**Kick-off: strain wave gear unit, 50:1, with its own output bearing**

Our customer rents handling robots to factories for short jobs. The arms are run hard by people who don't own them, come back dirty, and go out again after a day in the depot. The customer needs a closed joint gear that bolts between servo motor and arm. We plan 2,000 units a year, at a works cost below €900.

**Performance**
- Ratio 50:1, input up to 3,500 rpm.
- Output 245 N m rated and 715 N m repeated peak. The motor gives 7 N m continuously and 25 N m at peak.
- The output carries a tilting moment of 759 N m with no other bearing in the arm.
- Lost motion at the output no more than 1 arcminute.

**Room and mass**
- At most 210 mm across, 105 mm long and 10.5 kg.

**Fixed interfaces**
- Arm: 158 mm register, and twelve M8 screws on a 174 mm circle, fitted from either side.
- Motor adapter: 135 mm register, sealed by a 146 x 2 O-ring.
- Motor: 19 mm shaft with a 6 mm key, entering up to 31 mm. It has its own brake and encoder.
- Driven part: eight M14 screws on an 84 mm circle, up to 21 mm deep, a 40 mm register 8 mm deep, and an O-ring on the face.
- Hand crank: when power fails, the fitter turns the input from the output side with up to 10 N m. The crank fits a 17 mm shaft end with two M5 holes 9 mm apart, standing 2.5 mm proud of the output face.

**Use and service**
- Any mounting position, in dust and coolant mist. Grease stays in and dirt stays out.
- A depot fitter must be able to change the motor with the gear still in the arm, and without setting the gear again.

Processes and suppliers are open.

## Design

## What the arm asks of the gear

At 3,500 rpm in, the output turns at 70 rpm. With an assumed efficiency of 0.70, 245 N m needs 245 / (50 x 0.70) = 7.0 N m from the motor, and 715 N m needs 20.4 N m. The motor's 25 N m covers the peak, but the rated point has nothing in hand.

One arcminute at the tooth circle, 63.5 mm from the centre, is 0.018 mm. The teeth must therefore run without play.

## A long cup, with the ring gear in the housing

The flexible gear can be a cup or a hat with an outward flange. A hat leaves the centre open, but only a 22 mm shaft has to pass. Its flange would also reach the housing screws, so its forging would be about 157 mm across against 128. I choose the cup.

It is 63 mm long. The wall cones from its floor, so the wave changes along the teeth. With 1.27 mm at the bearing's balls, 47.6 mm from the floor, it changes by 22 x 1.27 / 47.6 = 0.59 mm over the teeth. A cup of half the length would change by 1.74 mm, more than the 1.2 mm of tooth engagement.

A separate steel ring gear would need another ground fit and another joint for 715 N m. I cut the teeth into the iron housing, which serves the cost aim.

## A hundred teeth in a hundred and two

The cup has 100 teeth and the ring 102, which gives 50:1. The cam moves the rim 1.27 mm out on the long axis and 1.27 mm in on the short one. The teeth engage 1.22 mm on one and clear by 1.32 mm on the other. While round, the cup (128.2 mm over the tips) slides into the ring (128.3 mm).

A stock hob of module 1.25, shifted outward, saves a special tool. The cup's teeth are thinned by 0.6 mm to leave thicker iron teeth. Two hobbing passes at opposite 0.55 degree helices taper them to follow the coned wall. Cups and rings are gauged over balls, sorted in 0.01 mm classes and paired with a cam.

The wall is 0.6 mm thick. At 715 N m its shear stress is 715,000 / (2π x 61.65² x 0.6) = 50 MPa. The tooth roots govern: I estimate an equivalent amplitude of 547 MPa there against a fatigue limit of 582, still to be tested. A broken cup would cut a hanging arm off from the motor's brake, and 6% is within the steel's scatter. The roots must therefore be shot peened after hobbing, at some cost. That isn't in the model yet, and tests must still show a margin beyond that scatter.

## One row of rollers for the tilting moment

Two rows of 9 mm rollers would add at least one more 12.7 mm race. That makes 105.2 mm before any land between them, so the length limit rules them out. One row of 36 crossed rollers on a 119 mm circle carries load in every direction.

Only alternate rollers bear each way. The worst one sees 2 x 4 x 759 / (36 x 0.119) = 1.4 kN axially, or 2.0 kN square to its race. Over 6.5 mm of contact that is 0.418 x √(308 x 206,000 / 4.3) = 1,600 MPa, against about 4,000 allowed for hardened races at rest.

The outer ring is split in the roller plane for loading and grinding. Sixteen M5 screws hold it. The worst takes 4 x 759 / (16 x 0.147) = 1.3 kN, against about 9 kN of preload at 9 N m.

## Three centres on the input side

The motor centres the hub, the cup centres the cam, and two 6805 bearings in the clamp ring centre the crank shaft. A rigid connection would force their errors into the bearings. A sliding coupling disc lets the cam shift 0.5 mm on the hub. A shoulder screw and a pin in a radial slot let the hub shift 0.5 mm on the shaft.

The screw also keeps the hub in the gear when the motor's keyed shaft is withdrawn, so a motor change leaves the mesh as it was set. At 10 N m on the crank, the 4 mm pin, 14 mm out, takes 714 N, or 57 MPa in shear. Halfway up its 4 mm overhang, that force bends it to 714 x 2 / 6.3 = 227 MPa, where steel of 60 HRC bears well over 1,000.

## Holding the cup to the output

Eight M14 screws on a 60 mm circle clamp the cup's floor. At 60 kN each and a friction of 0.1 they hold 8 x 60,000 x 0.1 x 0.030 = 1,440 N m, twice the peak. Four dowels clock the cup and back up the friction.

## Materials and processes at 2,000 a year

| Piece | Material | Process | What it asks of the shape |
|---|---|---|---|
| Housing | ductile iron | sand cast, turned, broached | 133 mm bore passes the 131.2 mm broach |
| Outer rings | 100Cr6 | turned from tube, hardened through, ground as a pair | open half races, two dowels |
| Output flange | 100Cr6 | forged, turned, race induction hardened, ground | soft metal left round the threads |
| Flexspline | 34CrNiMo6 | forged, toughened, turned, hobbed, roots to be peened, ground | hardened before cutting, since the thin wall would warp |
| Clamp ring | C45 | turned, drilled | plain steps |
| Shaft, hub, disc | 42CrMo4 | turned, milled | chip room behind the hub's keyway |
| Cam | 42CrMo4 | turned, oval milled | oval and slot in one clamping |
| Spacer, distance ring | C45 | turned, faces ground | set the shaft bearings' end play |
| Separators | acetal | moulded | parting through the web |

Bought parts are the rollers, the flexible bearing (88.9 x 122.7 x 18.1), the 6805s, seals, O-rings, screws, pins, circlips and shim.

## Keeping grease in

Nitrile lip seals run on the output (112 mm) and on the shaft (22 mm). The shaft's track passes its lip at π x 0.022 x 3,570 / 60 = 4.1 m/s. O-rings close both ring seams. Six holes return grease to the motor side, where the adapter needs a pocket in front of them and its own seal at the motor. The unit has no cables or hoses.

## Building it and opening it again

1. Set the flange in the rear ring. Load 18 rollers, the separators, then the other 18 rollers. Press in the dowels and close with the front ring, four short screws and the seal.
2. Fit the cup and its dowels, then the clamp ring with the shaft, and tighten the M14 screws.
3. Lower this group into the housing and fit the sixteen long screws.
4. Push the assembled cam, disc and hub in from the rear. Fit the shoulder screw through the motor bore.

In the depot the cam group comes out the same way.

## Check against the brief

| Target | Verdict |
|---|---|
| 50:1 | met |
| 3,500 rpm | to be tested |
| 245 N m from 7 N m | to be tested; needs 70% efficiency, or else a stronger motor from the customer |
| 715 N m repeated | to be tested; 6% estimated margin at the cup's roots before peening |
| 759 N m tilting | met at rest by calculation; bearing life to be tested |
| 1 arcminute | to be tested; I estimate 0.004 to 0.016 mm of preload in the mesh |
| 210 mm across, 105 mm long | met: 190 and 92.5 mm |
| 10.5 kg | met: 9.2 kg estimated |
| Interfaces | met as drawn: 158 and 135 mm spigots, groove for the 146 x 2 O-ring; twelve M8 threads and twelve 9 mm holes on 174 mm; 19 mm keyed bore, free for 31.5 mm; eight M14 on 84 mm, 21 mm deep; 40 mm register, 8 mm deep, and face groove; 17 mm shaft end, 2.5 mm proud, two M5 9 mm apart |
| Crank, 10 N m | the pin holds by calculation; its contact in the slot is to be tested; only with the arm on a hoist |
| Sealing | to be tested; the lip seals have no extra dust lip, so for dust and mist both must first change to type AS, and the lead cones on their tracks must start beyond the dust lips |
| Motor change | met, with the arm propped while the motor and its brake are off |
| €900 | not costed, which must be done before release; served by the integral ring gear, the stock hob and the milled cam |

Trade-offs, and what stays open:
- Cup, housing and cam are matched, so a worn one means a new set.
- The cam's oval is milled, not ground.
- Only 1.9 mm of iron stands behind the ring's roots in the rear spigot. Its stress at 715 N m is still to be worked out; if it is too high, the ring's teeth must stop short of the spigot.
- The cup can sit 0.034 mm off centre at the limits of its fits, before run-out. I have yet to work out what that takes from the mesh's preload; if it leaves play, the fits must be closer.
- No rating is shown for crashes above 715 N m, so the robot must limit its torque. That doesn't stop the arm's own momentum, so the crash torque must be worked out and the cup tested at it.
- The gear can be driven backwards, so a hanging load relies on the motor's brake. Cranking needs that brake open, so these instructions go with every unit: lock off the motor's power, hang the arm on a hoist, open the brake (by hand release or a supply of its own, which the customer has yet to confirm), crank while the hoist follows without slack, close the brake, take the crank off, and only then release the hoist.

The fatigue test of the peened cup and the crash test are still to be done. Both hold up release.

design.py (build123d, millimetres) builds the pieces and their assembly, and ends with product, the parts list, where each made piece names the folder of its shop programs. Its other words: bodies: what moves as one, the first standing still; joins: how the copies of a body hold; joints: a tree, each at 0 in the pose drawn; flexible: thin and springy; couples: gears, screws, belts and cables; order: each copy with the way it comes from, and how far; show: about six seconds of the product at work; stands: false if it is held, hung or bolted down; mounted: what a wall, door or bench holds; bends: pressed aside as the other moves; part_of: the larger machine; yearly: how many are made in a year; spec: the ratings, loads, sizes and flows of such a product; tolerances: datums, sizes and fits that matter, by piece. Part 1 of 2:

FILE: design.py
"""Strain wave gear unit, size 50, 50 to 1, with a crossed roller output bearing and a through input shaft."""

import math

from build123d import *


# Heights count from the rear end of the input hub. Turned pieces are built at their height in the unit.
EDGE = 0.5  # chamfer on outside edges and lead-ins
SEAM = 0.3  # chamfer at seams and small edges
PITCH = {4: 0.7, 5: 0.8, 6: 1, 8: 1.25, 14: 2}  # ISO 261 coarse threads
MOUTH = 0.2  # countersink of a hole, a side
OVERCUT = 0.1  # a flank is drawn on so far past the face that trims it
SLIP = 0.1  # play of a loose ring on its shaft or in its bore
CAP_HEAD = {5: (8.5, 4), 14: (21, 12)}  # ISO 4762: head diameter and key
KNURL_COUNT, KNURL_DEPTH = 36, 0.2  # on the heads of the ring screws

# Gearing: the cup has two teeth fewer than the ring
CUP_TEETH = 100
RING_TEETH = CUP_TEETH + 2
RATIO = CUP_TEETH / (RING_TEETH - CUP_TEETH)
MESH_D = 127  # the circle on which the cup's teeth work
MODULE = 1.25  # a stock hob, shifted out to that circle, for module 1.27
PRESSURE_ANGLE = 20
SHIFT = 1.1  # in modules
THINNING = 0.6  # taken off the cup's tooth thickness, in favour of the ring's iron teeth
WAVE = MESH_D / CUP_TEETH  # over the balls, the rim stands so far out on the long axis, and so far in on the short one
CUP_ROOT_R = MODULE * (CUP_TEETH / 2 - 1.25 + SHIFT)
TOOTH_TAPER, CROWN_Z = 0.55, 21  # the cup's teeth thin both ways from that height, just past the bearing, and so follow the wall, which cones from the diaphragm
CUP_TIP_D = 128.2  # the tips engage 1.2 on the long axis, and the cup goes into the ring while it is round
TIP_RELIEF, FULL_TIP_Z = (0.3, 0.25), (11.5, 14)  # the tips fall off to both ends, where the wall bends most and least
RING_TIP_D, RING_ROOT_D = 128.3, 131.2  # the rear spigot leaves 1.3 tooth heights of iron behind the roots
RING_RELIEF = 0.11  # eases the ring's flanks toward their tips, where the teeth come into mesh
ROOT_ROUND = 0.3
# Cup and ring are gauged with balls in the plane of the bearing's balls, sorted, and paired with a cam for a mesh without play
CUP_GAUGE_BALL, RING_GAUGE_BALL = 2.5, 2
GAUGE_BAND, GAUGE_CLASS = 0.03, 0.01  # plus or minus on the size across two balls, and the width of a class
TEETH_Z = (1, 23)

INPUT_ANGLE = -50
OUTPUT_ANGLE = -INPUT_ANGLE / RATIO

# Housing
FLANGE_D, FLANGE_Z = 190, (5, 21)
FRONT_SPIGOT_D, FRONT_SPIGOT_Z = 158, 27  # h7
REAR_SPIGOT_D = 135  # h7, centres the motor adapter
BODY_D = 157
JOINT_Z = 59.5
HOUSING_BORE_D = 133
CHAMBER_D, CHAMBER_Z = 144, (30, 42)  # grease chamber ahead of the teeth, and its cone
PILOT_D, PILOT_H = 136, 4.5  # js6 in H5, centres the rear outer ring
MOUNT_CIRCLE, MOUNT_COUNT, MOUNT_START = 174, 12, 22.5
MOUNT_HOLE, MOUNT_THREAD = 9, 8
MOUNT_THREAD_START = MOUNT_START - 180 / MOUNT_COUNT
RETURN_CIRCLE, RETURN_COUNT, RETURN_HOLE = 140, 6, 3  # grease return holes
MOTOR_GROOVE = (146, 151.4, 1.5)  # inside, outside, depth, for the adapter's O-ring 146 x 2

# Crossed roller bearing
SPLIT_Z, STEP_Z, COLLAR_Z = 72.5, 83, 89
COLLAR_D = 137
ROLLER_CIRCLE, ROLLER_COUNT = 119, 36
ROLLER_D, ROLLER_L = 9, 8.8
PRELOAD = 0.004  # each race is gauged, and filled with the grade of rollers that is so much larger
RACE = (ROLLER_D - PRELOAD) / math.sqrt(2)  # from a roller's centre to the root of either V
RACEWAY = {"plus_minus": 0.005, "run_out": 0.005, "ra": 0.2}  # each ground flank of the Vs, gauged over rollers from the piece's datums
RACE_GAP = 2  # between the lands of the inner and the outer ring
RACE_RELIEF = 1.5  # width of the groove at the root of the V
SEPARATOR_D, SEPARATOR_L, SEPARATOR_WEB = 7, 3.6, 1.3  # rollers and webs fill the race to 1.2 in all
SADDLE_R = ROLLER_D / 2 + 0.1
SEAM_CORD = 1.5  # O-rings 136 x 1.5 in both seams
SEAM_GROOVE = (PILOT_D, PILOT_D + 4, 1.15)
SCREW_CIRCLE, SCREW_M, SCREW_HOLE = 147, 5, 5.5
LONG_COUNT, LONG_L = 16, 35  # class 12.9, through both rings into the housing, length
SHORT_COUNT, SHORT_L = 4, 20  # hold the two rings together, length
SHORT_START = 2.5 * 360 / LONG_COUNT
SCREW_TAP_DEPTH, SCREW_DRILL_DEPTH = 13.5, 16  # in the housing
RING_DOWELS = [k * 360 / LONG_COUNT for k in (0.5, 7.5)]  # centre the front ring on the rear one, and fit one way only; the rings are ground as a pair
RING_DOWEL_HOLE, RING_DOWEL_DEPTH = 5.02, 8.5  # blind in the front ring
CASE_DEPTH = 2.9  # of the hardened layer under the inner raceway; the outer rings are hardened through
OUTPUT_SEAL = (112, 130, 7)  # shaft, bore, width; shaped as DIN 3760 type A, in a size of its own
OUTPUT_SEAL_Z = 81.5
SEAL_GRIP, LIP_GRIP = 0.3, 0.6  # a lip seal is so much larger than its bore, and its lip so much smaller than its shaft

# Output flange
FACE_Z, BACK_Z = 90, 64
LAND_Z = 80  # the seal track starts here
TRACK_LEAD = (0.7, 2)  # the cone that opens the seal's lip: radial and axial size
OUTPUT_BORE_D = 40  # H5, for the clamp ring's js6 spigot, which centres the cup
FACE_GROOVE = (102, 108, 1.5)  # for the O-ring under the user's flange
OUTPUT_CIRCLE, OUTPUT_COUNT, OUTPUT_M = 84, 8, 14
OUTPUT_TAP_DEPTH, OUTPUT_DRILL_DEPTH = 21, 24  # blind, with a flat floor that keeps the grease in and the user's screws off the cup
CUP_CIRCLE, CUP_SCREW_L, CUP_SCREW_HOLE = 60, 35, 15  # class 12.9 screws from inside the cup; medium thread lock secures and seals them
CUP_SCREW_START = 180 / OUTPUT_COUNT
DOWEL_CIRCLE, DOWEL_COUNT, DOWEL_START = 50, 4, 45
DOWEL_D, DOWEL_L, DOWEL_DEPTH = 5, 20, 16  # shut in between the hole's floor and the clamp ring
DOWEL_GRIP = 0.01  # m6 in H7
CUP_DOWEL_HOLE = 5.1  # the spigot centres the cup and friction drives it; the dowels clock it and back up the friction
JACK_M = 4  # threads for pushing the dowels out; the dowels shut them against the grease

# Flexspline
CUP_BORE_D, CUP_WALL, CUP_CORNER = 122.7, 0.6, 3
CUP_HRC = (38, 42)  # the forging is quenched and tempered before the first cut
CUP_LEAD = (0.4, 1.1)  # the cone in the mouth that takes the oval bearing: radial and axial size
BOSS_D, BOSS_Z = 80, 59
RIM_Z = (26, 30)  # the teeth taper out to the first height, the rim thins to the wall by the second

# Clamp ring
CLAMP_D, CLAMP_Z, CLAMP_ROUND = 83, 51, 2.5
CLAMP_TOP_Z = 82
CLAMP_BORE_D = 31  # passes the shaft's circlip
SHAFT_SEAL = (22, 32, 7)  # DIN 3760
SHAFT_SEAL_Z = 74.5
SHAFT_BEARING, SHAFT_BEARING_COUNT = (25, 37, 7), 2  # 6805, side by side
SHAFT_BEARING_Z = 56.5
SHAFT_BEARING_TOP_Z = SHAFT_BEARING_Z + SHAFT_BEARING_COUNT * SHAFT_BEARING[2]
SHAFT_BEARING_SPLIT = (28.8, 29.3)  # where its two rings face each other

# Circlips: groove diameter, groove width, thickness, lug height, back width, plier hole, gap
HUB_CLIP = (30.3, 1.6, 1.5, 5.2, 3.6, 2.5, 4.7)  # DIN 471 32 x 1.5
SHAFT_CLIP = (21, 1.3, 1.2, 4.2, 2.8, 2, 3.6)  # DIN 471 22 x 1.2
BORE_CLIP = (39, 1.6, 1.5, 5.4, 3.6, 2.5, 7)  # DIN 472 37 x 1.5
SPACER = (SHAFT_SEAL[0] + SLIP, 28, 2)  # inside, outside, thickness
DISTANCE_RING = (34, SHAFT_BEARING[1] - SLIP, 1)  # keeps the bore circlip's lugs off the inner ring
SHIM = (32, 45, 1)  # DIN 988

# Wave generator and its Oldham coupling
WAVE_BEARING_BORE, WAVE_BEARING_Z = 88.9, (2.4, 20.5)  # the size 50 flexible bearing, ordered with 0.08 of radial play for its press fit
BALL_D, BALL_COUNT, BALL_GROOVE = 12.7, 23, 0.9
CAGE_T, CAGE_Z = 5, (9, 20)
BEARING_LEAD = 1.5  # the chamfer with which the outer ring enters the cup
OVAL_ARCS = 24
CAM_D = WAVE_BEARING_BORE + 0.04  # the circle as long as the oval, a press fit
CAM_Z, CAM_SHOULDER_D = (1, 20.7), 94  # the shoulder takes the bearing's thrust to the rear, the disc's rim shuts it in at the front
CAM_RECESS_D, CAM_RECESS_Z = 56, 5.5
FLOAT = 0.5  # cam and disc can shift so far on the hub, and the hub on the shaft
END_PLAY = 0.1
DISC_T, DISC_Z = 7, CAM_Z[1] + END_PLAY
DISC_D, DISC_RIM_T, DISC_ROUND = 106, 2.5, 2  # a thin rim retains the bearing's inner ring and cage
LUG_D, LUG_H, SLOT_W, LUG_PLAY = (48, 68), 4, 12, 0.05
LUG_R = sum(LUG_D) / 4
SLOT_DEPTH = LUG_H + 0.5
CAM_SLOT_L = LUG_D[1] + 4 * FLOAT  # between the centres of its round ends

# Input hub: it rides on the motor's shaft, and floats against the input shaft
HUB_D = SHIM[0]
MOTOR_BORE_D = 19  # H7
KEY_W, KEY_DEPTH, KEY_L = 6, 2.8, 28  # keyway to DIN 6885
HUB_CHAMBER_D = 25.5  # room for the keyway's chips and the hub screw's head
DRIVER_Z = (DISC_Z + DISC_T + END_PLAY, 35)  # the flange that drives the disc
HUB_SCREW = (8, 10, 6, 11)  # ISO 7379: shoulder, its length, thread, its length
HUB_SCREW_HEAD, HUB_SCREW_NECK = (13, 5.5, 4), (4.6, 2.6)  # diameter, height, key; diameter, length
NOSE_D, WEB_Z = 36, 37  # the screw's head bears on the web
SHAFT_Z = WEB_Z + HUB_SCREW[1]
NOSE_Z = SHAFT_Z - END_PLAY
PIN_D, PIN_L, PIN_DEPTH, PIN_R = 4, 10, 6, 14  # the pin that takes the shaft along, in a radial slot

# Input shaft
SHAFT_FLANGE_D, SHAFT_FLANGE_Z = 34, 53
SHAFT_TAP_DEPTH, SHAFT_DRILL_DEPTH = 13, 16  # for the hub screw
SHOULDER_D = 27.5
SHAFT_LEAD = (1.2, 2.1)  # ISO 6194: the cone that opens the seal's lip, radial and axial size
TIP_D, TIP_Z = 17, (82, 92.5)
TIP_HOLES, TIP_M, TIP_TAP_DEPTH, TIP_DRILL_DEPTH = 9, 5, 8, 10.5
CENTRE_D = 2
JOURNAL_D = SHAFT_BEARING[0] + 0.01  # k6

# The flank of each circlip groove that is nearest to what the clip holds
HUB_CLIP_Z = CAM_RECESS_Z - SHIM[2]
SHAFT_CLIP_Z = SHAFT_BEARING_TOP_Z + SPACER[2]
BORE_CLIP_Z = SHAFT_BEARING_Z - DISTANCE_RING[2]


class Round(float):
    """A fillet radius, where a plain number would be a chamfer."""


# Half sections of the turned pieces: corners (radius, height), (radius, height, chamfer) or (radius, height, Round(fillet))
ROLLER_R = ROLLER_CIRCLE / 2
INNER_LAND_R, OUTER_LAND_R = ROLLER_R - RACE_GAP / 2, ROLLER_R + RACE_GAP / 2
LAND_H = RACE - RACE_GAP / 2  # from the roller plane to where a raceway meets its land

HOUSING_OUTSIDE = [
    (REAR_SPIGOT_D / 2, TEETH_Z[0], SEAM), (REAR_SPIGOT_D / 2, FLANGE_Z[0]), (FLANGE_D / 2, FLANGE_Z[0], EDGE),
    (FLANGE_D / 2, FLANGE_Z[1], EDGE), (FRONT_SPIGOT_D / 2, FLANGE_Z[1], Round(EDGE)), (FRONT_SPIGOT_D / 2, FRONT_SPIGOT_Z),
    (BODY_D / 2, FRONT_SPIGOT_Z + EDGE), (BODY_D / 2, JOINT_Z, SEAM), (PILOT_D / 2, JOINT_Z), (PILOT_D / 2, JOINT_Z + PILOT_H, SEAM)]
HOUSING_INSIDE = [
    (HOUSING_BORE_D / 2, JOINT_Z + PILOT_H, SEAM), (HOUSING_BORE_D / 2, CHAMBER_Z[1]), (CHAMBER_D / 2, CHAMBER_Z[0]),
    (CHAMBER_D / 2, TEETH_Z[1]), (RING_TIP_D / 2, TEETH_Z[1], EDGE), (RING_TIP_D / 2, TEETH_Z[0], EDGE)]

RECESS_R, RECESS_Z = PILOT_D / 2, JOINT_Z + PILOT_H + EDGE
REAR_RING_OUTSIDE = [(BODY_D / 2, JOINT_Z, SEAM), (BODY_D / 2, SPLIT_Z, SEAM)]
REAR_RING_RACE = [(ROLLER_R + RACE, SPLIT_Z), (OUTER_LAND_R, SPLIT_Z - LAND_H)]
REAR_RING_RECESS = [
    (OUTER_LAND_R, RECESS_Z, SEAM), (RECESS_R, RECESS_Z, Round(EDGE)), (RECESS_R, JOINT_Z + SEAM_GROOVE[2], SEAM),
    (SEAM_GROOVE[1] / 2, JOINT_Z + SEAM_GROOVE[2]), (SEAM_GROOVE[1] / 2, JOINT_Z)]

FRONT_RING_OUTSIDE = [(BODY_D / 2, SPLIT_Z, SEAM), (BODY_D / 2, STEP_Z, EDGE), (COLLAR_D / 2, STEP_Z, Round(EDGE)), (COLLAR_D / 2, COLLAR_Z, SEAM)]
FRONT_RING_SEAT = [(OUTPUT_SEAL[1] / 2, COLLAR_Z, EDGE), (OUTPUT_SEAL[1] / 2, OUTPUT_SEAL_Z, Round(EDGE)), (OUTER_LAND_R, OUTPUT_SEAL_Z, SEAM)]
FRONT_RING_RACE = [(OUTER_LAND_R, SPLIT_Z + LAND_H), (ROLLER_R + RACE, SPLIT_Z)]

FLANGE_RACE = [
    (INNER_LAND_R, SPLIT_Z - LAND_H), (ROLLER_R - RACE + RACE_RELIEF / 2, SPLIT_Z - RACE_RELIEF / 2), (ROLLER_R - RACE, SPLIT_Z - RACE_RELIEF / 2),
    (ROLLER_R - RACE, SPLIT_Z + RACE_RELIEF / 2), (ROLLER_R - RACE + RACE_RELIEF / 2, SPLIT_Z + RACE_RELIEF / 2), (INNER_LAND_R, SPLIT_Z + LAND_H)]
TRACK_R = OUTPUT_SEAL[0] / 2
FLANGE_TRACK = [(INNER_LAND_R, LAND_Z, SEAM), (TRACK_R, LAND_Z, Round(EDGE)), (TRACK_R, FACE_Z - TRACK_LEAD[1]), (TRACK_R - TRACK_LEAD[0], FACE_Z)]
FLANGE_BORE = [(OUTPUT_BORE_D / 2, FACE_Z, EDGE), (OUTPUT_BORE_D / 2, BACK_Z, EDGE)]

CUP_R, SKIN_Z = CUP_BORE_D / 2, BOSS_Z + CUP_WALL
NEUTRAL_R = (CUP_R + CUP_ROOT_R) / 2  # the line in the rim that keeps its length
CUP_INSIDE = [
    (CUP_R + CUP_LEAD[0], TEETH_Z[0]), (CUP_R, TEETH_Z[0] + CUP_LEAD[1]), (CUP_R, BOSS_Z, Round(CUP_CORNER)),
    (OUTPUT_BORE_D / 2, BOSS_Z, SEAM), (OUTPUT_BORE_D / 2, BACK_Z, SEAM)]
CUP_OUTSIDE = [
    (BOSS_D / 2, BACK_Z, SEAM), (BOSS_D / 2, SKIN_Z, Round(CUP_CORNER)), (CUP_R + CUP_WALL, SKIN_Z, Round(CUP_CORNER + CUP_WALL)),
    (CUP_R + CUP_WALL, RIM_Z[1]), (CUP_ROOT_R, RIM_Z[0]), (CUP_ROOT_R, TEETH_Z[0])]
TOOTH_TIPS = [(CUP_TIP_D / 2 - TIP_RELIEF[0], TEETH_Z[0]), *[(CUP_TIP_D / 2, z) for z in FULL_TIP_Z], (CUP_TIP_D / 2 - TIP_RELIEF[1], TEETH_Z[1])]
TOOTH_BAND = [(NEUTRAL_R, TEETH_Z[0]), (*TOOTH_TIPS[0], EDGE), *TOOTH_TIPS[1:], (CUP_ROOT_R, RIM_Z[0]), (NEUTRAL_R, RIM_Z[0])]

CLAMP_SPIGOT_R = OUTPUT_BORE_D / 2
CLAMP_OUTSIDE = [(CLAMP_D / 2, CLAMP_Z, EDGE), (CLAMP_D / 2, BOSS_Z, Round(CLAMP_ROUND)), (CLAMP_SPIGOT_R, BOSS_Z), (CLAMP_SPIGOT_R, CLAMP_TOP_Z, EDGE)]
CLAMP_SEAL_SEAT = [(SHAFT_SEAL[1] / 2, CLAMP_TOP_Z, EDGE), (SHAFT_SEAL[1] / 2, SHAFT_SEAL_Z), (CLAMP_BORE_D / 2, SHAFT_SEAL_Z)]
CLAMP_BEARING_SEAT = [(CLAMP_BORE_D / 2, SHAFT_BEARING_TOP_Z), (SHAFT_BEARING[1] / 2, SHAFT_BEARING_TOP_Z), (SHAFT_BEARING[1] / 2, CLAMP_Z, EDGE)]

JOURNAL_END_Z = SHAFT_BEARING_TOP_Z - SEAM
SHAFT_OUTSIDE = [
    (0, SHAFT_Z), (SHAFT_FLANGE_D / 2, SHAFT_Z, SEAM), (SHAFT_FLANGE_D / 2, SHAFT_FLANGE_Z, SEAM), (SHOULDER_D / 2, SHAFT_FLANGE_Z), (SHOULDER_D / 2, SHAFT_BEARING_Z),
    (JOURNAL_D / 2, SHAFT_BEARING_Z), (JOURNAL_D / 2, JOURNAL_END_Z, EDGE), (SHAFT_SEAL[0] / 2, JOURNAL_END_Z), (SHAFT_SEAL[0] / 2, TIP_Z[0] - SHAFT_LEAD[1]),
    (SHAFT_SEAL[0] / 2 - SHAFT_LEAD[0], TIP_Z[0]), (TIP_D / 2, TIP_Z[0], Round(EDGE)), (TIP_D / 2, TIP_Z[1], SEAM)]

WEB_HOLE_R = HUB_SCREW[0] / 2 + FLOAT
HUB_OUTSIDE = [
    (HUB_D / 2, 0, EDGE), (HUB_D / 2, DRIVER_Z[0]), (LUG_D[1] / 2, DRIVER_Z[0], EDGE), (LUG_D[1] / 2, DRIVER_Z[1], EDGE),
    (NOSE_D / 2, DRIVER_Z[1], Round(EDGE)), (NOSE_D / 2, NOSE_Z, SEAM)]
HUB_INSIDE = [
    (WEB_HOLE_R, NOSE_Z, SEAM), (WEB_HOLE_R, WEB_Z), (HUB_CHAMBER_D / 2, WEB_Z), (HUB_CHAMBER_D / 2, KEY_L), (MOTOR_BORE_D / 2, KEY_L), (MOTOR_BORE_D / 2, 0, EDGE)]

FLOAT_R = HUB_D / 2 + FLOAT
DISC_SECTION = [
    (FLOAT_R, DISC_Z, EDGE), (DISC_D / 2, DISC_Z, EDGE), (DISC_D / 2, DISC_Z + DISC_RIM_T, EDGE), (LUG_D[1] / 2, DISC_Z + DISC_RIM_T, Round(DISC_ROUND)),
    (LUG_D[1] / 2, DISC_Z + DISC_T), (FLOAT_R, DISC_Z + DISC_T, EDGE)]
CAM_OUTSIDE = [(CAM_SHOULDER_D / 2, CAM_Z[0]), (CAM_SHOULDER_D / 2, CAM_Z[1])]
CAM_BORE = [(FLOAT_R, CAM_Z[1], EDGE), (FLOAT_R, CAM_RECESS_Z, SEAM), (CAM_RECESS_D / 2, CAM_RECESS_Z), (CAM_RECESS_D / 2, CAM_Z[0], EDGE)]
BALL_R = (WAVE_BEARING_BORE + CUP_BORE_D) / 4
BALL_Z = sum(WAVE_BEARING_Z) / 2
ARC = 360 / OVAL_ARCS


def polar(radius, angle):
    return radius * math.cos(math.radians(angle)), radius * math.sin(math.radians(angle))


def broken(corners):
    """The corners of a closed outline, with its chamfers cut."""
    points = []
    for before, (r, z, *size), after in zip(corners[-1:] + corners[:-1], corners, corners[1:] + corners[:1]):
        if size and not isinstance(size[0], Round):
            for other in (before, after):
                part = size[0] / math.dist((r, z), other[:2])
                points.append((r + (other[0] - r) * part, z + (other[1] - z) * part))
        else:
            points.append((r, z, *size))
    return points


def section(corners):
    """A half section with its chamfers and fillets, to be revolved about Z."""
    points = broken(corners)
    with BuildSketch(Plane.XZ) as sketch:
        with BuildLine():
            Polyline(*[point[:2] for point in points], close=True)
        make_face()
        for r, z, *size in points:
            if size:
                fillet(sketch.vertices().sort_by_distance((r, z))[0], float(size[0]))
    return sketch.sketch


def band(inside, outside, low, high, edge=None):
    """The half section of a plain ring or groove."""
    size = (edge,) if edge else ()
    return section([(inside / 2, low, *size), (outside / 2, low, *size), (outside / 2, high, *size), (inside / 2, high, *size)])


def bore(d, mouth_z, end_z, point=None, through=False, flat=False):
    """The half section of a countersunk hole; point: the diameter and depth of its tap drill."""
    way = math.copysign(1, end_z - mouth_z)
    corners = [(0, mouth_z), (d / 2 + MOUTH, mouth_z), (d / 2, mouth_z + way * MOUTH)]
    corners += [(d / 2, end_z - way * MOUTH), (d / 2 + MOUTH, end_z)] if through else [(d / 2, end_z)]
    if point:
        floor = mouth_z + way * point[1]
        cone = 0 if flat else point[0] / 2 / math.tan(math.radians(59))
        return section(corners + [(point[0] / 2, end_z), (point[0] / 2, floor), (0, floor + way * cone)])
    return section(corners + [(0, end_z)])


def drill_at(hole, circle, angles):
    """Holes of that half section on a circle."""
    tool = Solid.revolve(hole.face(), 360, Axis.Z)
    return [Pos(*polar(circle / 2, angle)) * tool for angle in angles]


def drill(hole, circle, count, start=0):
    """An even ring of holes."""
    return drill_at(hole, circle, [start + k * 360 / count for k in range(count)])


def oval_arcs(radius):
    """The tangent arcs (centre, radius, start angle) of an oval as long as a circle of that radius; its long axis is X.
    Their radii follow the cosine to which a thin ring bends."""
    swing = 3 * WAVE * math.radians(ARC) / math.sin(math.radians(ARC))
    radii = [radius - swing * math.cos(math.radians(2 * k * ARC)) for k in range(OVAL_ARCS)]
    steps = [polar(radii[k - 1] - radii[k], (k - 0.5) * ARC) for k in range(1, OVAL_ARCS)]
    first = -sum(dx for dx, _ in steps[:OVAL_ARCS // 4])
    centres = [(first + sum(dx for dx, _ in steps[:k]), sum(dy for _, dy in steps[:k])) for k in range(OVAL_ARCS)]
    return [(centres[k], radii[k], (k - 0.5) * ARC) for k in range(OVAL_ARCS)]


def oval(radius, z):
    with BuildSketch(Plane.XY.offset(z)) as sketch:
        with BuildLine():
            for centre, r, start in oval_arcs(radius):
                CenterArc(centre, r, start, ARC)
        make_face()
    return sketch.sketch


def on_oval(radius, angle):
    """Where the point of a round ring at that angle from the long axis lies once the ring is bent; its X points outward."""
    arcs, turn = oval_arcs(radius), math.radians(ARC)
    run = (math.radians(angle) * radius + arcs[0][1] * turn / 2) % (2 * math.pi * radius)
    for (x, y), r, start in arcs:
        if run <= r * turn + 1e-9:
            return Pos(x, y) * Rot(0, 0, start + math.degrees(run / r)) * Pos(r, 0)
        run -= r * turn


def oval_race(corners):
    """The revolved arcs of an oval bearing ring of that half section, with the balls' groove."""
    with BuildSketch() as outline:
        with BuildLine():
            Polyline(*broken(corners), close=True)
        make_face()
        with Locations((BALL_R, BALL_Z)):
            Circle(BALL_D / 2, mode=Mode.SUBTRACT)
    return [Pos(x, y) * Rot(0, 0, start) * Solid.revolve(Plane.XZ * Pos(r, 0) * outline.face(), ARC, Axis.Z) for (x, y), r, start in oval_arcs(0)]


def flank(r, z=CROWN_Z):
    """The point at radius r and height z on the involute flank of a cup tooth that lies along X."""
    angle = math.radians(PRESSURE_ANGLE)
    pitch_r = MODULE * CUP_TEETH / 2
    thickness = MODULE * (math.pi / 2 + 2 * SHIFT * math.tan(angle)) - THINNING - 2 * abs(z - CROWN_Z) * math.tan(math.radians(TOOTH_TAPER))
    here = math.acos(pitch_r * math.cos(angle) / r)
    return polar(r, math.degrees(thickness / (2 * pitch_r) + math.tan(angle) - angle - math.tan(here) + here))


def ring_flank(r):
    """The ring's gaps take a cup tooth, without play, as it stands over the balls on the long axis."""
    x, y = flank(r - WAVE, BALL_Z)
    deepest = CUP_TIP_D / 2 + WAVE
    return x + WAVE, y + RING_RELIEF * ((deepest - r) / (deepest - RING_TIP_D / 2)) ** 2


def tooth_outline(curve, low, high, foot, flare=0):
    """A tooth or a gap along X between two radii, run on inward to the radius foot. Its root is rounded:
    a gap's at the top, a tooth's into a foot that is wider by flare."""
    side = [curve(r) for r in (low, (low + high) / 2, high)]
    (x, y), root = side[0], side[0 if flare else 2]
    base = [(x, y)] + ([(x, y + flare)] if flare else []) + [(foot, y + flare)]
    with BuildSketch() as sketch:
        with BuildLine():
            for way in (1, -1):
                ThreePointArc(*[(x, way * y) for x, y in side])
            Line(side[2], (side[2][0], -side[2][1]))
            Polyline(*base, *[(x, -y) for x, y in base[::-1]])
        make_face()
        fillet([sketch.vertices().sort_by_distance((root[0], way * root[1]))[0] for way in (1, -1)], ROOT_ROUND)
    return sketch.sketch


def ring_gap():
    return tooth_outline(ring_flank, RING_TIP_D / 2 - OVERCUT, RING_ROOT_D / 2, RING_TIP_D / 2 - EDGE)


def make_housing():
    with BuildPart() as housing:
        revolve(section(HOUSING_OUTSIDE + HOUSING_INSIDE), Axis.Z)
        revolve(band(*MOTOR_GROOVE[:2], FLANGE_Z[0], FLANGE_Z[0] + MOTOR_GROOVE[2]), Axis.Z, mode=Mode.SUBTRACT)
        add(drill(bore(MOUNT_HOLE, FLANGE_Z[1], FLANGE_Z[0], through=True), MOUNT_CIRCLE, MOUNT_COUNT, MOUNT_START), mode=Mode.SUBTRACT)
        add(drill(bore(MOUNT_THREAD, FLANGE_Z[1], FLANGE_Z[0], through=True), MOUNT_CIRCLE, MOUNT_COUNT, MOUNT_THREAD_START), mode=Mode.SUBTRACT)
        tapped = bore(SCREW_M, JOINT_Z, JOINT_Z - SCREW_TAP_DEPTH, (SCREW_M - PITCH[SCREW_M], SCREW_DRILL_DEPTH))
        add(drill(tapped, SCREW_CIRCLE, LONG_COUNT), mode=Mode.SUBTRACT)
        add(drill(band(0, RETURN_HOLE, FLANGE_Z[0], TEETH_Z[1]), RETURN_CIRCLE, RETURN_COUNT), mode=Mode.SUBTRACT)
        gap = ring_gap()
        with BuildSketch(Plane.XY.offset(TEETH_Z[0])):
            with PolarLocations(0, RING_TEETH):
                add(gap)
        extrude(amount=TEETH_Z[1] - TEETH_Z[0], mode=Mode.SUBTRACT)  # the circular spline
    return housing.part


def make_rear_outer_ring():
    with BuildPart() as ring:
        revolve(section(REAR_RING_OUTSIDE + REAR_RING_RACE + REAR_RING_RECESS), Axis.Z)
        add(drill(band(0, SCREW_HOLE, JOINT_Z, SPLIT_Z), SCREW_CIRCLE, LONG_COUNT), mode=Mode.SUBTRACT)
        add(drill(bore(SCREW_M, SPLIT_Z, JOINT_Z), SCREW_CIRCLE, SHORT_COUNT, SHORT_START), mode=Mode.SUBTRACT)
        add(drill_at(bore(DOWEL_D, SPLIT_Z, JOINT_Z), SCREW_CIRCLE, RING_DOWELS), mode=Mode.SUBTRACT)
    return ring.part


def make_front_outer_ring():
    with BuildPart() as ring:
        revolve(section(FRONT_RING_OUTSIDE + FRONT_RING_SEAT + FRONT_RING_RACE), Axis.Z)
        revolve(band(*SEAM_GROOVE[:2], SPLIT_Z, SPLIT_Z + SEAM_GROOVE[2]), Axis.Z, mode=Mode.SUBTRACT)
        for count, start in ((LONG_COUNT, 0), (SHORT_COUNT, SHORT_START)):
            add(drill(band(0, SCREW_HOLE, SPLIT_Z, STEP_Z), SCREW_CIRCLE, count, start), mode=Mode.SUBTRACT)
        add(drill_at(bore(RING_DOWEL_HOLE, SPLIT_Z, SPLIT_Z + RING_DOWEL_DEPTH), SCREW_CIRCLE, RING_DOWELS), mode=Mode.SUBTRACT)
    return ring.part


def make_output_flange():
    with BuildPart() as flange:
        revolve(section([(INNER_LAND_R, BACK_Z, EDGE)] + FLANGE_RACE + FLANGE_TRACK + FLANGE_BORE), Axis.Z)
        revolve(band(*FACE_GROOVE[:2], FACE_Z - FACE_GROOVE[2], FACE_Z), Axis.Z, mode=Mode.SUBTRACT)
        tapped = bore(OUTPUT_M, FACE_Z, FACE_Z - OUTPUT_TAP_DEPTH, (OUTPUT_M - PITCH[OUTPUT_M], OUTPUT_DRILL_DEPTH), flat=True)
        add(drill(tapped, OUTPUT_CIRCLE, OUTPUT_COUNT), mode=Mode.SUBTRACT)
        add(drill(bore(OUTPUT_M, FACE_Z, BACK_Z, through=True), CUP_CIRCLE, OUTPUT_COUNT, CUP_SCREW_START), mode=Mode.SUBTRACT)
        add(drill(bore(DOWEL_D, BACK_Z, BACK_Z + DOWEL_DEPTH), DOWEL_CIRCLE, DOWEL_COUNT, DOWEL_START), mode=Mode.SUBTRACT)
        add(drill(bore(JACK_M, FACE_Z, BACK_Z + DOWEL_DEPTH), DOWEL_CIRCLE, DOWEL_COUNT, DOWEL_START), mode=Mode.SUBTRACT)
    return flange.part


def make_flexspline():
    """The cup, round as it is made. In the unit its thin wall springs into the bearing's oval, WAVE out on the long axis and WAVE in on the short one."""
    outline = tooth_outline(flank, CUP_ROOT_R - OVERCUT / 4, CUP_TIP_D / 2 + OVERCUT, NEUTRAL_R - OVERCUT, ROOT_ROUND)
    with BuildPart() as tooth:
        revolve(section(TOOTH_BAND), Axis.Z)
        for way in (1, -1):  # hobbed twice, at a small right-hand and a small left-hand helix
            extrude(Pos(0, 0, CROWN_Z) * Rot(way * TOOTH_TAPER, 0, 0) * outline, amount=CROWN_Z, both=True, mode=Mode.INTERSECT)
    with BuildPart() as cup:
        revolve(section(CUP_INSIDE + CUP_OUTSIDE), Axis.Z)
        add(drill(band(0, CUP_SCREW_HOLE, BOSS_Z, BACK_Z), CUP_CIRCLE, OUTPUT_COUNT, CUP_SCREW_START), mode=Mode.SUBTRACT)
        add(drill(band(0, CUP_DOWEL_HOLE, BOSS_Z, BACK_Z), DOWEL_CIRCLE, DOWEL_COUNT, DOWEL_START), mode=Mode.SUBTRACT)
        with PolarLocations(0, CUP_TEETH):
            add(tooth.part)
    return cup.part


def make_clamp_ring():
    with BuildPart() as ring:
        revolve(section(CLAMP_OUTSIDE + CLAMP_SEAL_SEAT + CLAMP_BEARING_SEAT), Axis.Z)
        revolve(band(SHAFT_BEARING[1] - 1, BORE_CLIP[0], BORE_CLIP_Z - BORE_CLIP[1], BORE_CLIP_Z), Axis.Z, mode=Mode.SUBTRACT)
        add(drill(band(0, CUP_SCREW_HOLE, CLAMP_Z, BOSS_Z), CUP_CIRCLE, OUTPUT_COUNT, CUP_SCREW_START), mode=Mode.SUBTRACT)
    return ring.part


def make_input_shaft():
    with BuildPart() as shaft:
        centre = [(CENTRE_D / 2, TIP_Z[1]), (0, TIP_Z[1] - CENTRE_D / 2 * math.sqrt(3))]
        revolve(section(SHAFT_OUTSIDE + centre), Axis.Z)
        revolve(band(SHAFT_CLIP[0], SHAFT_SEAL[0] + 1, SHAFT_CLIP_Z, SHAFT_CLIP_Z + SHAFT_CLIP[1]), Axis.Z, mode=Mode.SUBTRACT)
        thread = HUB_SCREW[2]
        revolve(bore(thread, SHAFT_Z, SHAFT_Z + SHAFT_TAP_DEPTH, (thread - PITCH[thread], SHAFT_DRILL_DEPTH)), Axis.Z, mode=Mode.SUBTRACT)
        with BuildSketch(Plane.XY.offset(SHAFT_Z)):
            SlotCenterPoint((SHAFT_FLANGE_D / 2, 0), (PIN_R - FLOAT, 0), PIN_D + LUG_PLAY)
        extrude(amount=SLOT_DEPTH, mode=Mode.SUBTRACT)  # for the drive pin
        add(drill(bore(TIP_M, TIP_Z[1], TIP_Z[1] - TIP_TAP_DEPTH, (TIP_M - PITCH[TIP_M], TIP_DRILL_DEPTH)), TIP_HOLES, 2), mode=Mode.SUBTRACT)
    return shaft.part


def make_input_hub():
    with BuildPart() as hub:
        revolve(section(HUB_OUTSIDE + HUB_INSIDE), Axis.Z)
        revolve(band(HUB_CLIP[0], HUB_D + 1, HUB_CLIP_Z - HUB_CLIP[1], HUB_CLIP_Z), Axis.Z, mode=Mode.SUBTRACT)
        Box(MOTOR_BORE_D / 2 + KEY_DEPTH, KEY_W, KEY_L, align=(Align.MIN, Align.CENTER, Align.MIN), mode=Mode.SUBTRACT)
        with BuildSketch(Plane.XY.offset(DRIVER_Z[0])):
            with PolarLocations(LUG_D[1] / 2, 2, 90):
                SlotOverall(LUG_D[1] - 2 * FLOAT_R, SLOT_W)
        extrude(amount=SLOT_DEPTH, mode=Mode.SUBTRACT)  # for the disc's front lugs
        add(drill(bore(PIN_D, NOSE_Z, NOSE_Z - PIN_DEPTH, (PIN_D - 0.2, PIN_DEPTH + 1)), 2 * PIN_R, 1), mode=Mode.SUBTRACT)
    return hub.part


def make_coupling_disc():
    with BuildPart() as disc:
        revolve(section(DISC_SECTION), Axis.Z)
        for z, way, angle in ((DISC_Z, -1, 0), (DISC_Z + DISC_T, 1, 90)):
            with BuildSketch(Plane.XY.offset(z)):
                Circle(LUG_D[1] / 2)
                Circle(LUG_D[0] / 2, mode=Mode.SUBTRACT)
                Rectangle(DISC_D, SLOT_W - LUG_PLAY, rotation=angle, mode=Mode.INTERSECT)
            extrude(amount=way * LUG_H)
    return disc.part


def make_cam():
    with BuildPart() as cam:
        revolve(section(CAM_OUTSIDE + CAM_BORE), Axis.Z)
        with BuildSketch(Plane.XY.offset(WAVE_BEARING_Z[0])):
            Circle(CAM_SHOULDER_D)
            add(oval(CAM_D / 2, 0), mode=Mode.SUBTRACT)
        extrude(amount=CAM_Z[1] - WAVE_BEARING_Z[0], mode=Mode.SUBTRACT)  # the oval is finish milled and gauged, not ground
        chamfer(cam.faces().sort_by(Axis.Z)[-1].outer_wire().edges(), EDGE)
        with BuildSketch(Plane.XY.offset(CAM_Z[1])):
            SlotCenterToCenter(CAM_SLOT_L, SLOT_W)
        extrude(amount=-SLOT_DEPTH, mode=Mode.SUBTRACT)  # for the disc's rear lugs
    return cam.part


def make_bearing_spacer():
    with BuildPart() as spacer:
        revolve(band(*SPACER[:2], 0, SPACER[2]), Axis.Z)
    return spacer.part


def make_distance_ring():
    with BuildPart() as ring:
        revolve(band(*DISTANCE_RING[:2], 0, DISTANCE_RING[2]), Axis.Z)
    return ring.part


def roller_place(k):
    """Rollers lean outward and inward in turn."""
    return Rot(0, 0, k * 360 / ROLLER_COUNT) * Pos(ROLLER_R, 0, SPLIT_Z) * Rot(0, 45 if k % 2 else -45, 0)


def separator_place(k):
    """On the shortest line between the skew axes of its two rollers."""
    half, lean = math.pi / ROLLER_COUNT, 1 if k % 2 else -1
    radius, tilt = ROLLER_R * math.cos(half) / (1 + math.sin(half) ** 2), math.degrees(math.atan(math.sin(half)))
    return Rot(0, 0, (k + 0.5) * 360 / ROLLER_COUNT) * Pos(radius, 0, SPLIT_Z) * Rot(lean * tilt, 0, 0) * Rot(0, lean * 45, 0) * Rot(-90, 0, 0)


def make_separator():
    with BuildPart() as separator:
        Cylinder(SEPARATOR_D / 2, SEPARATOR_L)
        for way, turn in ((1, (0, 90, 0)), (-1, (90, 0, 0))):  # a saddle for each roller, one across the other
            with Locations((0, 0, way * (SADDLE_R + SEPARATOR_WEB / 2))):
                Cylinder(SADDLE_R, 2 * SEPARATOR_D, rotation=turn, mode=Mode.SUBTRACT)
    return separator.part


# Bought pieces


def make_roller():
    with BuildPart() as roller:
        Cylinder(ROLLER_D / 2, ROLLER_L)
        chamfer(roller.edges().filter_by(GeomType.CIRCLE), EDGE)
    return roller.part


def make_wave_bearing_inner_ring():
    inside, land = WAVE_BEARING_BORE / 2, BALL_R - BALL_D / 2 + BALL_GROOVE
    with BuildPart() as ring:
        add(oval_race([(inside, WAVE_BEARING_Z[0], SEAM), (land, WAVE_BEARING_Z[0]), (land, WAVE_BEARING_Z[1]), (inside, WAVE_BEARING_Z[1], SEAM)]))
    return ring.part


def make_wave_bearing_outer_ring():
    outside, land = CUP_BORE_D / 2, BALL_R + BALL_D / 2 - BALL_GROOVE
    with BuildPart() as ring:
        add(oval_race([(land, WAVE_BEARING_Z[0]), (outside, WAVE_BEARING_Z[0], EDGE), (outside, WAVE_BEARING_Z[1], BEARING_LEAD), (land, WAVE_BEARING_Z[1])]))
    return ring.part


def ball_places():
    return [Pos(0, 0, BALL_Z) * on_oval(BALL_R, k * 360 / BALL_COUNT) for k in range(BALL_COUNT)]


def make_wave_bearing_ball():
    with BuildPart() as ball:
        Sphere(BALL_D / 2)
    return ball.part


def make_wave_bearing_cage():
    with BuildPart() as cage:
        extrude(oval(BALL_R + CAGE_T / 2, CAGE_Z[0]), amount=CAGE_Z[1] - CAGE_Z[0])
        extrude(oval(BALL_R - CAGE_T / 2, CAGE_Z[0]), amount=CAGE_Z[1] - CAGE_Z[0], mode=Mode.SUBTRACT)
        with Locations(*ball_places()):
            Cylinder(BALL_D / 2 + 0.05, 2 * CAGE_T, rotation=(0, 90, 0), mode=Mode.SUBTRACT)
    return cage.part


def make_shaft_bearing_inner_ring():
    inside, outside, width = SHAFT_BEARING[0] / 2, SHAFT_BEARING_SPLIT[0] / 2, SHAFT_BEARING[2]
    with BuildPart() as ring:
        revolve(section([(inside, 0, SEAM), (outside, 0), (outside, width), (inside, width, SEAM)]), Axis.Z)
    return ring.part


def make_shaft_bearing_outer_ring():
    inside, outside, width = SHAFT_BEARING_SPLIT[1] / 2, SHAFT_BEARING[1] / 2, SHAFT_BEARING[2]
    with BuildPart() as ring:
        revolve(section([(inside, 0), (outside, 0, SEAM), (outside, width, SEAM), (inside, width)]), Axis.Z)
    return ring.part


def lip_seal(shaft, outside, width):
    """DIN 3760 type A before it is fitted, air side on z = 0."""
    r = (shaft - LIP_GRIP) / 2
    room = (outside + SEAL_GRIP) / 2 - r
    case = [(0.93, 0), (1, 0.1), (1, 0.9), (0.96, 1), (0.76, 1), (0.72, 0.95), (0.72, 0.28)]
    lip = [(0.3, 0.28), (0.25, 0.42), (0.3, 0.56), (0.3, 0.76), (0.36, 0.8), (0.36, 0.88), (0.3, 0.95), (0.23, 0.95), (0, 0.72), (0.205, 0.28), (0.22, 0)]
    with BuildPart() as seal:
        with BuildSketch(Plane.XZ):
            with BuildLine():
                Polyline(*[(r + a * room, b * width) for a, b in case], *[(r + a * width, b * width) for a, b in lip], close=True)
            make_face()
            with Locations((r + 0.34 * width, 0.66 * width)):
                Circle(0.07 * width)  # garter spring
        revolve(axis=Axis.Z)
    return seal.part


def make_output_seal():
    return lip_seal(*OUTPUT_SEAL)


def make_shaft_seal():
    return lip_seal(*SHAFT_SEAL)


def make_seam_o_ring():
    with BuildPart() as ring:
        Torus((PILOT_D + SEAM_CORD) / 2, SEAM_CORD / 2)
    return ring.part


def cap_screw(d, length, knurled=False):
    """ISO 4762, with the face under its head on z = 0."""
    head, key = CAP_HEAD[d]
    with BuildPart() as screw:
        revolve(section([(0, -length), (d / 2, -length, 0.6), (d / 2, 0), (head / 2, 0), (head / 2, d, d / 10), (0, d)]), Axis.Z)
        with BuildSketch(Plane.XY.offset(d)):
            RegularPolygon(key / 2, 6, major_radius=False)
        extrude(amount=-0.55 * d, mode=Mode.SUBTRACT)
        if knurled:
            with BuildSketch(Plane.XY.offset(EDGE)):
                with PolarLocations(head / 2, KNURL_COUNT):
                    RegularPolygon(KNURL_DEPTH, 4)
            extrude(amount=d, mode=Mode.SUBTRACT)
    return screw.part


def make_long_ring_screw():
    return cap_screw(SCREW_M, LONG_L, knurled=True)


def make_short_ring_screw():
    return cap_screw(SCREW_M, SHORT_L, knurled=True)


def make_cup_screw():
    return cap_screw(OUTPUT_M, CUP_SCREW_L)


def make_hub_screw():
    """ISO 7379, with the end of its shoulder on z = 0."""
    (d, length, thread, reach), (head, height, key), (neck, neck_l) = HUB_SCREW, HUB_SCREW_HEAD, HUB_SCREW_NECK
    with BuildPart() as screw:
        revolve(section([(0, -reach), (thread / 2, -reach, 0.6), (thread / 2, -neck_l), (neck / 2, -neck_l), (neck / 2, 0), (d / 2, 0, MOUTH), (d / 2, length),
                         (head / 2, length), (head / 2, length + height, EDGE), (0, length + height)]), Axis.Z)
        with BuildSketch(Plane.XY.offset(length + height)):
            RegularPolygon(key / 2, 6, major_radius=False)
        extrude(amount=-0.6 * height, mode=Mode.SUBTRACT)
    return screw.part


def dowel_pin(d, length):
    """ISO 8734."""
    radius = (d + DOWEL_GRIP) / 2
    with BuildPart() as pin:
        revolve(section([(0, 0), (radius, 0, EDGE), (radius, length, EDGE), (0, length)]), Axis.Z)
    return pin.part


def make_dowel():
    return dowel_pin(DOWEL_D, DOWEL_L)


def make_drive_pin():
    return dowel_pin(PIN_D, PIN_L)


def shaft_circlip(groove, slot, thickness, lug, back, hole, gap):
    """DIN 471, sprung into its groove."""
    inner, across = groove / 2, gap / 2 + hole
    with BuildPart() as ring:
        with BuildSketch() as flat:
            with Locations((0, 0.2 * back)):
                Circle(inner + 0.8 * back)
            with Locations((-across, -0.6 * inner), (across, -0.6 * inner)):
                Rectangle(2 * hole, inner + lug, align=(Align.CENTER, Align.MAX))
            Circle(inner + lug, mode=Mode.INTERSECT)
            Circle(inner, mode=Mode.SUBTRACT)
            Rectangle(gap, inner + 2 * lug, align=(Align.CENTER, Align.MAX), mode=Mode.SUBTRACT)
            fillet(flat.vertices(), 0.15 * back)
            down = math.sqrt((inner + lug - hole) ** 2 - across**2)
            with Locations((-across, -down), (across, -down)):
                Circle(hole / 2, mode=Mode.SUBTRACT)
        extrude(amount=thickness)
    return ring.part


def make_hub_circlip():
    return shaft_circlip(*HUB_CLIP)


def make_shaft_circlip():
    return shaft_circlip(*SHAFT_CLIP)


def make_bore_circlip():
    """DIN 472, sprung into its groove."""
    groove, _, thickness, lug, back, hole, gap = BORE_CLIP
    outer = groove / 2
    reach, across = outer - lug + hole, gap / 2 + hole
    turn = math.asin(across / reach)
    with BuildPart() as ring:
        with BuildSketch() as flat:
            Circle(outer + back)
            with Locations((0, -0.2 * back)):
                Circle(outer - 0.8 * back, mode=Mode.SUBTRACT)
            with Locations(Rot(0, 0, math.degrees(turn)) * Pos(-gap / 4, -outer)):
                Rectangle(2 * hole + gap / 2, 2 * lug)
            mirror(about=Plane.YZ)
            Circle(outer, mode=Mode.INTERSECT)
            Rectangle(gap, 2 * outer, align=(Align.CENTER, Align.MAX), mode=Mode.SUBTRACT)
            fillet(flat.vertices(), 0.2 * back)
            with Locations(*[(side * across, -reach * math.cos(turn)) for side in (-1, 1)]):
                Circle(hole / 2, mode=Mode.SUBTRACT)
        extrude(amount=thickness)
    return ring.part


def make_cam_washer():
    with BuildPart() as washer:
        revolve(band(SHIM[0] + SLIP, SHIM[1], 0, SHIM[2]), Axis.Z)
    return washer.part

if __name__ == "__main__":
    fixed, output, wave = Location(), Rot(0, 0, OUTPUT_ANGLE), Rot(0, 0, INPUT_ANGLE)
    over = Rot(180, 0, 0)
    roller, separator, ball = make_roller(), make_separator(), make_wave_bearing_ball()
    long_screw, short_screw, cup_screw = make_long_ring_screw(), make_short_ring_screw(), make_cup_screw()
    dowel, o_ring = make_dowel(), make_seam_o_ring()
    outer_ring, inner_ring = make_shaft_bearing_outer_ring(), make_shaft_bearing_inner_ring()
    cup_dowels = [output * Pos(0, 0, BOSS_Z + EDGE) * place for place in PolarLocations(DOWEL_CIRCLE / 2, DOWEL_COUNT, DOWEL_START)]
    ring_dowels = [Pos(*polar(SCREW_CIRCLE / 2, angle), JOINT_Z + EDGE) for angle in RING_DOWELS]
    bearings = [Pos(0, 0, SHAFT_BEARING_Z + k * SHAFT_BEARING[2]) for k in range(SHAFT_BEARING_COUNT)]
    assembly = Compound(children=[
        fixed * make_housing(),  # Housing-1
        fixed * make_rear_outer_ring(),  # Rear outer ring-1
        fixed * make_front_outer_ring(),  # Front outer ring-1
        *[Pos(0, 0, z + SEAM_GROOVE[2] / 2) * o_ring for z in (JOINT_Z, SPLIT_Z)],  # Seam O-ring
        Pos(0, 0, OUTPUT_SEAL_Z + OUTPUT_SEAL[2]) * over * make_output_seal(),  # Output seal-1
        *[Pos(0, 0, STEP_Z) * place * long_screw for place in PolarLocations(SCREW_CIRCLE / 2, LONG_COUNT)],  # Long ring screw
        *[Pos(0, 0, STEP_Z) * place * short_screw for place in PolarLocations(SCREW_CIRCLE / 2, SHORT_COUNT, SHORT_START)],  # Short ring screw
        *[roller_place(k) * roller for k in range(ROLLER_COUNT)],  # Roller
        *[separator_place(k) * separator for k in range(ROLLER_COUNT)],  # Separator
        output * make_output_flange(),  # Output flange-1
        output * make_flexspline(),  # Flexspline-1
        output * make_clamp_ring(),  # Clamp ring-1
        *[output * Pos(0, 0, CLAMP_Z) * place * over * cup_screw for place in PolarLocations(CUP_CIRCLE / 2, OUTPUT_COUNT, CUP_SCREW_START)],  # Cup screw
        *[place * dowel for place in cup_dowels + ring_dowels],  # Dowel
        *[place * outer_ring for place in bearings],  # Shaft bearing outer ring
        Pos(0, 0, BORE_CLIP_Z) * make_distance_ring(),  # Distance ring-1
        Pos(0, 0, BORE_CLIP_Z - BORE_CLIP[2]) * make_bore_circlip(),  # Bore circlip-1
        Pos(0, 0, SHAFT_SEAL_Z + SHAFT_SEAL[2]) * over * make_shaft_seal(),  # Shaft seal-1
        wave * make_input_shaft(),  # Input shaft-1
        *[place * inner_ring for place in bearings],  # Shaft bearing inner ring
        Pos(0, 0, SHAFT_CLIP_Z - SPACER[2]) * make_bearing_spacer(),  # Bearing spacer-1
        wave * Pos(0, 0, SHAFT_CLIP_Z) * make_shaft_circlip(),  # Shaft circlip-1
        wave * make_input_hub(),  # Input hub-1
        wave * Pos(PIN_R, 0, NOSE_Z - PIN_DEPTH) * make_drive_pin(),  # Drive pin-1
        wave * Pos(0, 0, SHAFT_Z) * over * make_hub_screw(),  # Hub screw-1
        wave * make_coupling_disc(),  # Coupling disc-1
        wave * make_cam(),  # Wave generator cam-1
        wave * make_wave_bearing_inner_ring(),  # Wave bearing inner ring-1
        wave * make_wave_bearing_outer_ring(),  # Wave bearing outer ring-1
        wave * make_wave_bearing_cage(),  # Wave bearing cage-1
        *[wave * place * ball for place in ball_places()],  # Wave bearing ball
        Pos(0, 0, HUB_CLIP_Z) * make_cam_washer(),  # Cam washer-1
        wave * Pos(0, 0, HUB_CLIP_Z - HUB_CLIP[2]) * make_hub_circlip(),  # Hub circlip-1
    ])


def copies(name, count):
    return [f"{name}-{k + 1}" for k in range(count)]


def way_in(angle):
    """Into the open race, from above and outside."""
    return [*polar(1, angle), 1]


WAVE_BEARING = f"flexible ball bearing {WAVE_BEARING_BORE} x {CUP_BORE_D} x {WAVE_BEARING_Z[1] - WAVE_BEARING_Z[0]:.1f}"
WAVE_BEARING_PARTS = ["Wave bearing inner ring-1", "Wave bearing outer ring-1", "Wave bearing cage-1", *copies("Wave bearing ball", BALL_COUNT)]
OUTER_RINGS, INNER_RINGS = copies("Shaft bearing outer ring", SHAFT_BEARING_COUNT), copies("Shaft bearing inner ring", SHAFT_BEARING_COUNT)
DOWELS = copies("Dowel", DOWEL_COUNT + len(RING_DOWELS))
CUP_PINS, RING_PINS = DOWELS[:DOWEL_COUNT], DOWELS[DOWEL_COUNT:]
STEP = 360 / ROLLER_COUNT
ABOVE, BELOW = [0, 0, 1], [0, 0, -1]

product = {
    "name": "Strain wave gear unit, size 50, 50 to 1, with output bearing",
    "yearly": 2000,
    "part_of": "robot joint or machine axis, with its servo motor",
    "stands": False,
    "mounted": ["Housing-1"],
    "pieces": {
        "Housing": {"folder": "housing", "material": "ductile iron", "finish": "grey steel"},
        "Rear outer ring": {"folder": "rear_outer_ring", "material": "bearing steel 100Cr6", "finish": "ground steel"},
        "Front outer ring": {"folder": "front_outer_ring", "material": "bearing steel 100Cr6", "finish": "ground steel"},
        "Output flange": {"folder": "output_flange", "material": "bearing steel 100Cr6", "finish": "ground steel"},
        "Flexspline": {"folder": "flexspline", "material": "alloy steel 34CrNiMo6", "finish": "steel", "flexible": True},  # cut from a toughened forging
        "Clamp ring": {"folder": "clamp_ring", "material": "steel C45", "finish": "steel"},
        "Input shaft": {"folder": "input_shaft", "material": "alloy steel 42CrMo4", "finish": "bright steel"},
        "Input hub": {"folder": "input_hub", "material": "alloy steel 42CrMo4", "finish": "steel"},
        "Coupling disc": {"folder": "coupling_disc", "material": "alloy steel 42CrMo4", "finish": "steel"},
        "Wave generator cam": {"folder": "cam", "material": "alloy steel 42CrMo4", "finish": "steel"},
        "Bearing spacer": {"folder": "bearing_spacer", "material": "steel C45", "finish": "steel"},
        "Distance ring": {"folder": "distance_ring", "material": "steel C45", "finish": "steel"},
        "Separator": {"folder": "separator", "material": "acetal (POM)", "finish": "white plastic"},
        "Roller": {"bought": "cylindrical bearing roller 9 x 8.8, 100Cr6, ground, graded in steps of 0.002", "material": "bearing steel", "finish": "bright steel", "grams": 4.3},
        "Wave bearing inner ring": {"bought": WAVE_BEARING, "material": "bearing steel", "finish": "bright steel", "grams": 114},
        "Wave bearing outer ring": {"bought": WAVE_BEARING, "material": "bearing steel", "finish": "bright steel", "grams": 149},
        "Wave bearing ball": {"bought": WAVE_BEARING, "material": "bearing steel", "finish": "chrome", "grams": 8.4},
        "Wave bearing cage": {"bought": WAVE_BEARING, "material": "PA6-GF30", "finish": "dark grey plastic", "grams": 10},
        "Shaft bearing inner ring": {"bought": "BEARING 6805"},
        "Shaft bearing outer ring": {"bought": "BEARING 6805"},
        "Output seal": {"bought": "rotary shaft seal 112 x 130 x 7, type A, nbr", "material": "rubber", "finish": "black rubber", "grams": 52},
        "Shaft seal": {"bought": "rotary shaft seal 22 x 32 x 7, type A, nbr", "material": "rubber", "finish": "black rubber", "grams": 7},
        "Seam O-ring": {"bought": "ORING 136x1.5", "material": "rubber NBR", "finish": "black rubber"},
        "Long ring screw": {"bought": "ISO4762 M5x35", "finish": "blackened steel"},
        "Short ring screw": {"bought": "ISO4762 M5x20", "finish": "blackened steel"},
        "Cup screw": {"bought": "ISO4762 M14x35", "finish": "blackened steel"},
        "Dowel": {"bought": "hardened dowel pin 5 m6 x 20, steel, ISO 8734", "material": "hardened steel, 60 HRC", "finish": "ground steel", "grams": 3.1},
        "Drive pin": {"bought": "hardened dowel pin 4 m6 x 10, steel, ISO 8734", "material": "hardened steel, 60 HRC", "finish": "ground steel", "grams": 1},
        "Hub screw": {"bought": "shoulder screw 8 x 10, M6, ISO 7379, 12.9, with thread lock", "material": "alloy steel 12.9", "finish": "blackened steel", "grams": 11.1,
                      "threads": [{"male": True, "d": HUB_SCREW[2], "pitch": PITCH[HUB_SCREW[2]], "from": [0, 0, -HUB_SCREW_NECK[1]], "to": [0, 0, -HUB_SCREW[3]]}]},
        "Cam washer": {"bought": "shim ring 32 x 45 x 1, steel, DIN 988", "material": "steel strip, cold rolled", "finish": "steel", "grams": 6.1},
        "Hub circlip": {"bought": "shaft circlip DIN 471 32 x 1.5, groove 30.3 x 1.6", "material": "spring steel", "finish": "blackened spring steel", "grams": 3.5},
        "Shaft circlip": {"bought": "shaft circlip DIN 471 22 x 1.2, groove 21 x 1.3", "material": "spring steel", "finish": "blackened spring steel", "grams": 1.5},
        "Bore circlip": {"bought": "bore circlip DIN 472 37 x 1.5, groove 39 x 1.6", "material": "spring steel", "finish": "blackened spring steel", "grams": 3.7},
    },
    # Rollers and separators stand with the housing here, but run round at half the output's speed
    # The whole wave bearing goes with the cam here; really its outer ring goes with the cup and only its oval with the cam
    # The unit holds about 260 g of grease, which is no piece
    "bodies": {
        "housing": ["Housing-1"],
        "output": ["Output flange-1", "Flexspline-1", "Clamp ring-1", *copies("Cup screw", OUTPUT_COUNT), *CUP_PINS,
                   *OUTER_RINGS, "Distance ring-1", "Bore circlip-1", "Shaft seal-1"],
        "wave generator": ["Input shaft-1", *INNER_RINGS, "Bearing spacer-1", "Shaft circlip-1", "Input hub-1", "Drive pin-1", "Hub screw-1", "Coupling disc-1",
                           "Wave generator cam-1", *WAVE_BEARING_PARTS, "Cam washer-1", "Hub circlip-1"],
    },
    "joins": [
        ["Output seal-1", "Front outer ring-1", "press"],
        ["Shaft seal-1", "Clamp ring-1", "press"],
        *[[ring, "Input shaft-1", "press"] for ring in INNER_RINGS],
        ["Wave bearing inner ring-1", "Wave generator cam-1", "press"],
        *[[pin, "Output flange-1", "press"] for pin in CUP_PINS],
        *[[pin, "Rear outer ring-1", "press"] for pin in RING_PINS],
        ["Drive pin-1", "Input hub-1", "press"],
        ["Hub circlip-1", "Input hub-1", "snap"],
        ["Shaft circlip-1", "Input shaft-1", "snap"],
        ["Bore circlip-1", "Clamp ring-1", "snap"],
    ],
    # The unit is sold without motor, brake, encoder or cables, and so has no drives of its own
    "joints": [
        {"name": "output", "type": "hinge", "on": "housing", "moves": "output", "at": [0, 0, SPLIT_Z], "axis": ABOVE},
        # The shaft runs in its two 6805, the hub on the user's motor, the cam in the cup; the three float against each other but are one body here
        {"name": "input", "type": "hinge", "on": "output", "moves": "wave generator", "at": [0, 0, BALL_Z], "axis": ABOVE},
    ],
    # The input's bearing sits in the output, so its turns count against the output: 51 of these are 50 against the housing, and 1 of the output backward
    # The teeth mesh between Flexspline-1 and Housing-1; the pair named is where the cam hands its force to the cup
    "couples": [{"follows": "output", "drive": "input", "ratio": -1 / (RATIO + 1), "between": ["Flexspline-1", "Wave bearing outer ring-1"]}],
    "bends": [["Flexspline-1", "Wave bearing outer ring-1"]],
    "order": [
        {"put": ["Housing-1"]},
        {"put": ["Seam O-ring-1"], "from": ABOVE, "travel": 20},
        {"group": "output bearing with cup", "steps": [
            {"put": ["Rear outer ring-1"]},
            {"put": ["Output flange-1"], "from": ABOVE, "travel": 30},
            *[{"put": [f"Roller-{k + 1}"], "from": way_in(k * STEP), "travel": 30} for k in range(0, ROLLER_COUNT, 2)],
            *[{"put": [f"Separator-{k + 1}"], "path": [[*polar(2, (k + 0.5) * STEP + (-90 if k % 2 else 90)), 0], [20 * v for v in way_in((k + 0.5) * STEP)]]} for k in range(ROLLER_COUNT)],
            *[{"put": [f"Roller-{k + 1}"], "from": way_in(k * STEP), "travel": 30} for k in range(1, ROLLER_COUNT, 2)],
            {"put": RING_PINS, "from": ABOVE, "travel": 25},
            {"group": "front ring with O-ring", "steps": [
                {"put": ["Front outer ring-1"]},
                {"put": ["Seam O-ring-2"], "from": BELOW, "travel": 10}]},  # grease holds it in its groove
            {"put": ["@front ring with O-ring"], "from": ABOVE, "travel": 30},
            {"put": copies("Short ring screw", SHORT_COUNT), "from": ABOVE, "travel": 30},
            {"put": ["Output seal-1"], "from": ABOVE, "travel": 20},
            {"put": ["Flexspline-1"], "from": BELOW, "travel": 20},
            {"put": CUP_PINS, "from": BELOW, "travel": 80},
            {"group": "clamp ring with shaft", "steps": [
                {"put": ["Clamp ring-1"]},
                *[{"put": list(rings), "from": BELOW, "travel": 25} for rings in zip(OUTER_RINGS[::-1], INNER_RINGS[::-1])],
                {"put": ["Distance ring-1"], "from": BELOW, "travel": 20},
                {"put": ["Bore circlip-1"], "from": BELOW, "travel": 20},
                {"put": ["Input shaft-1"], "from": BELOW, "travel": 50},
                {"put": ["Bearing spacer-1"], "from": ABOVE, "travel": 30},
                {"put": ["Shaft circlip-1"], "from": ABOVE, "travel": 30},
                {"put": ["Shaft seal-1"], "from": ABOVE, "travel": 30}]},
            {"put": ["@clamp ring with shaft"], "from": BELOW, "travel": 100},
            {"put": copies("Cup screw", OUTPUT_COUNT), "from": BELOW, "travel": 90}]},
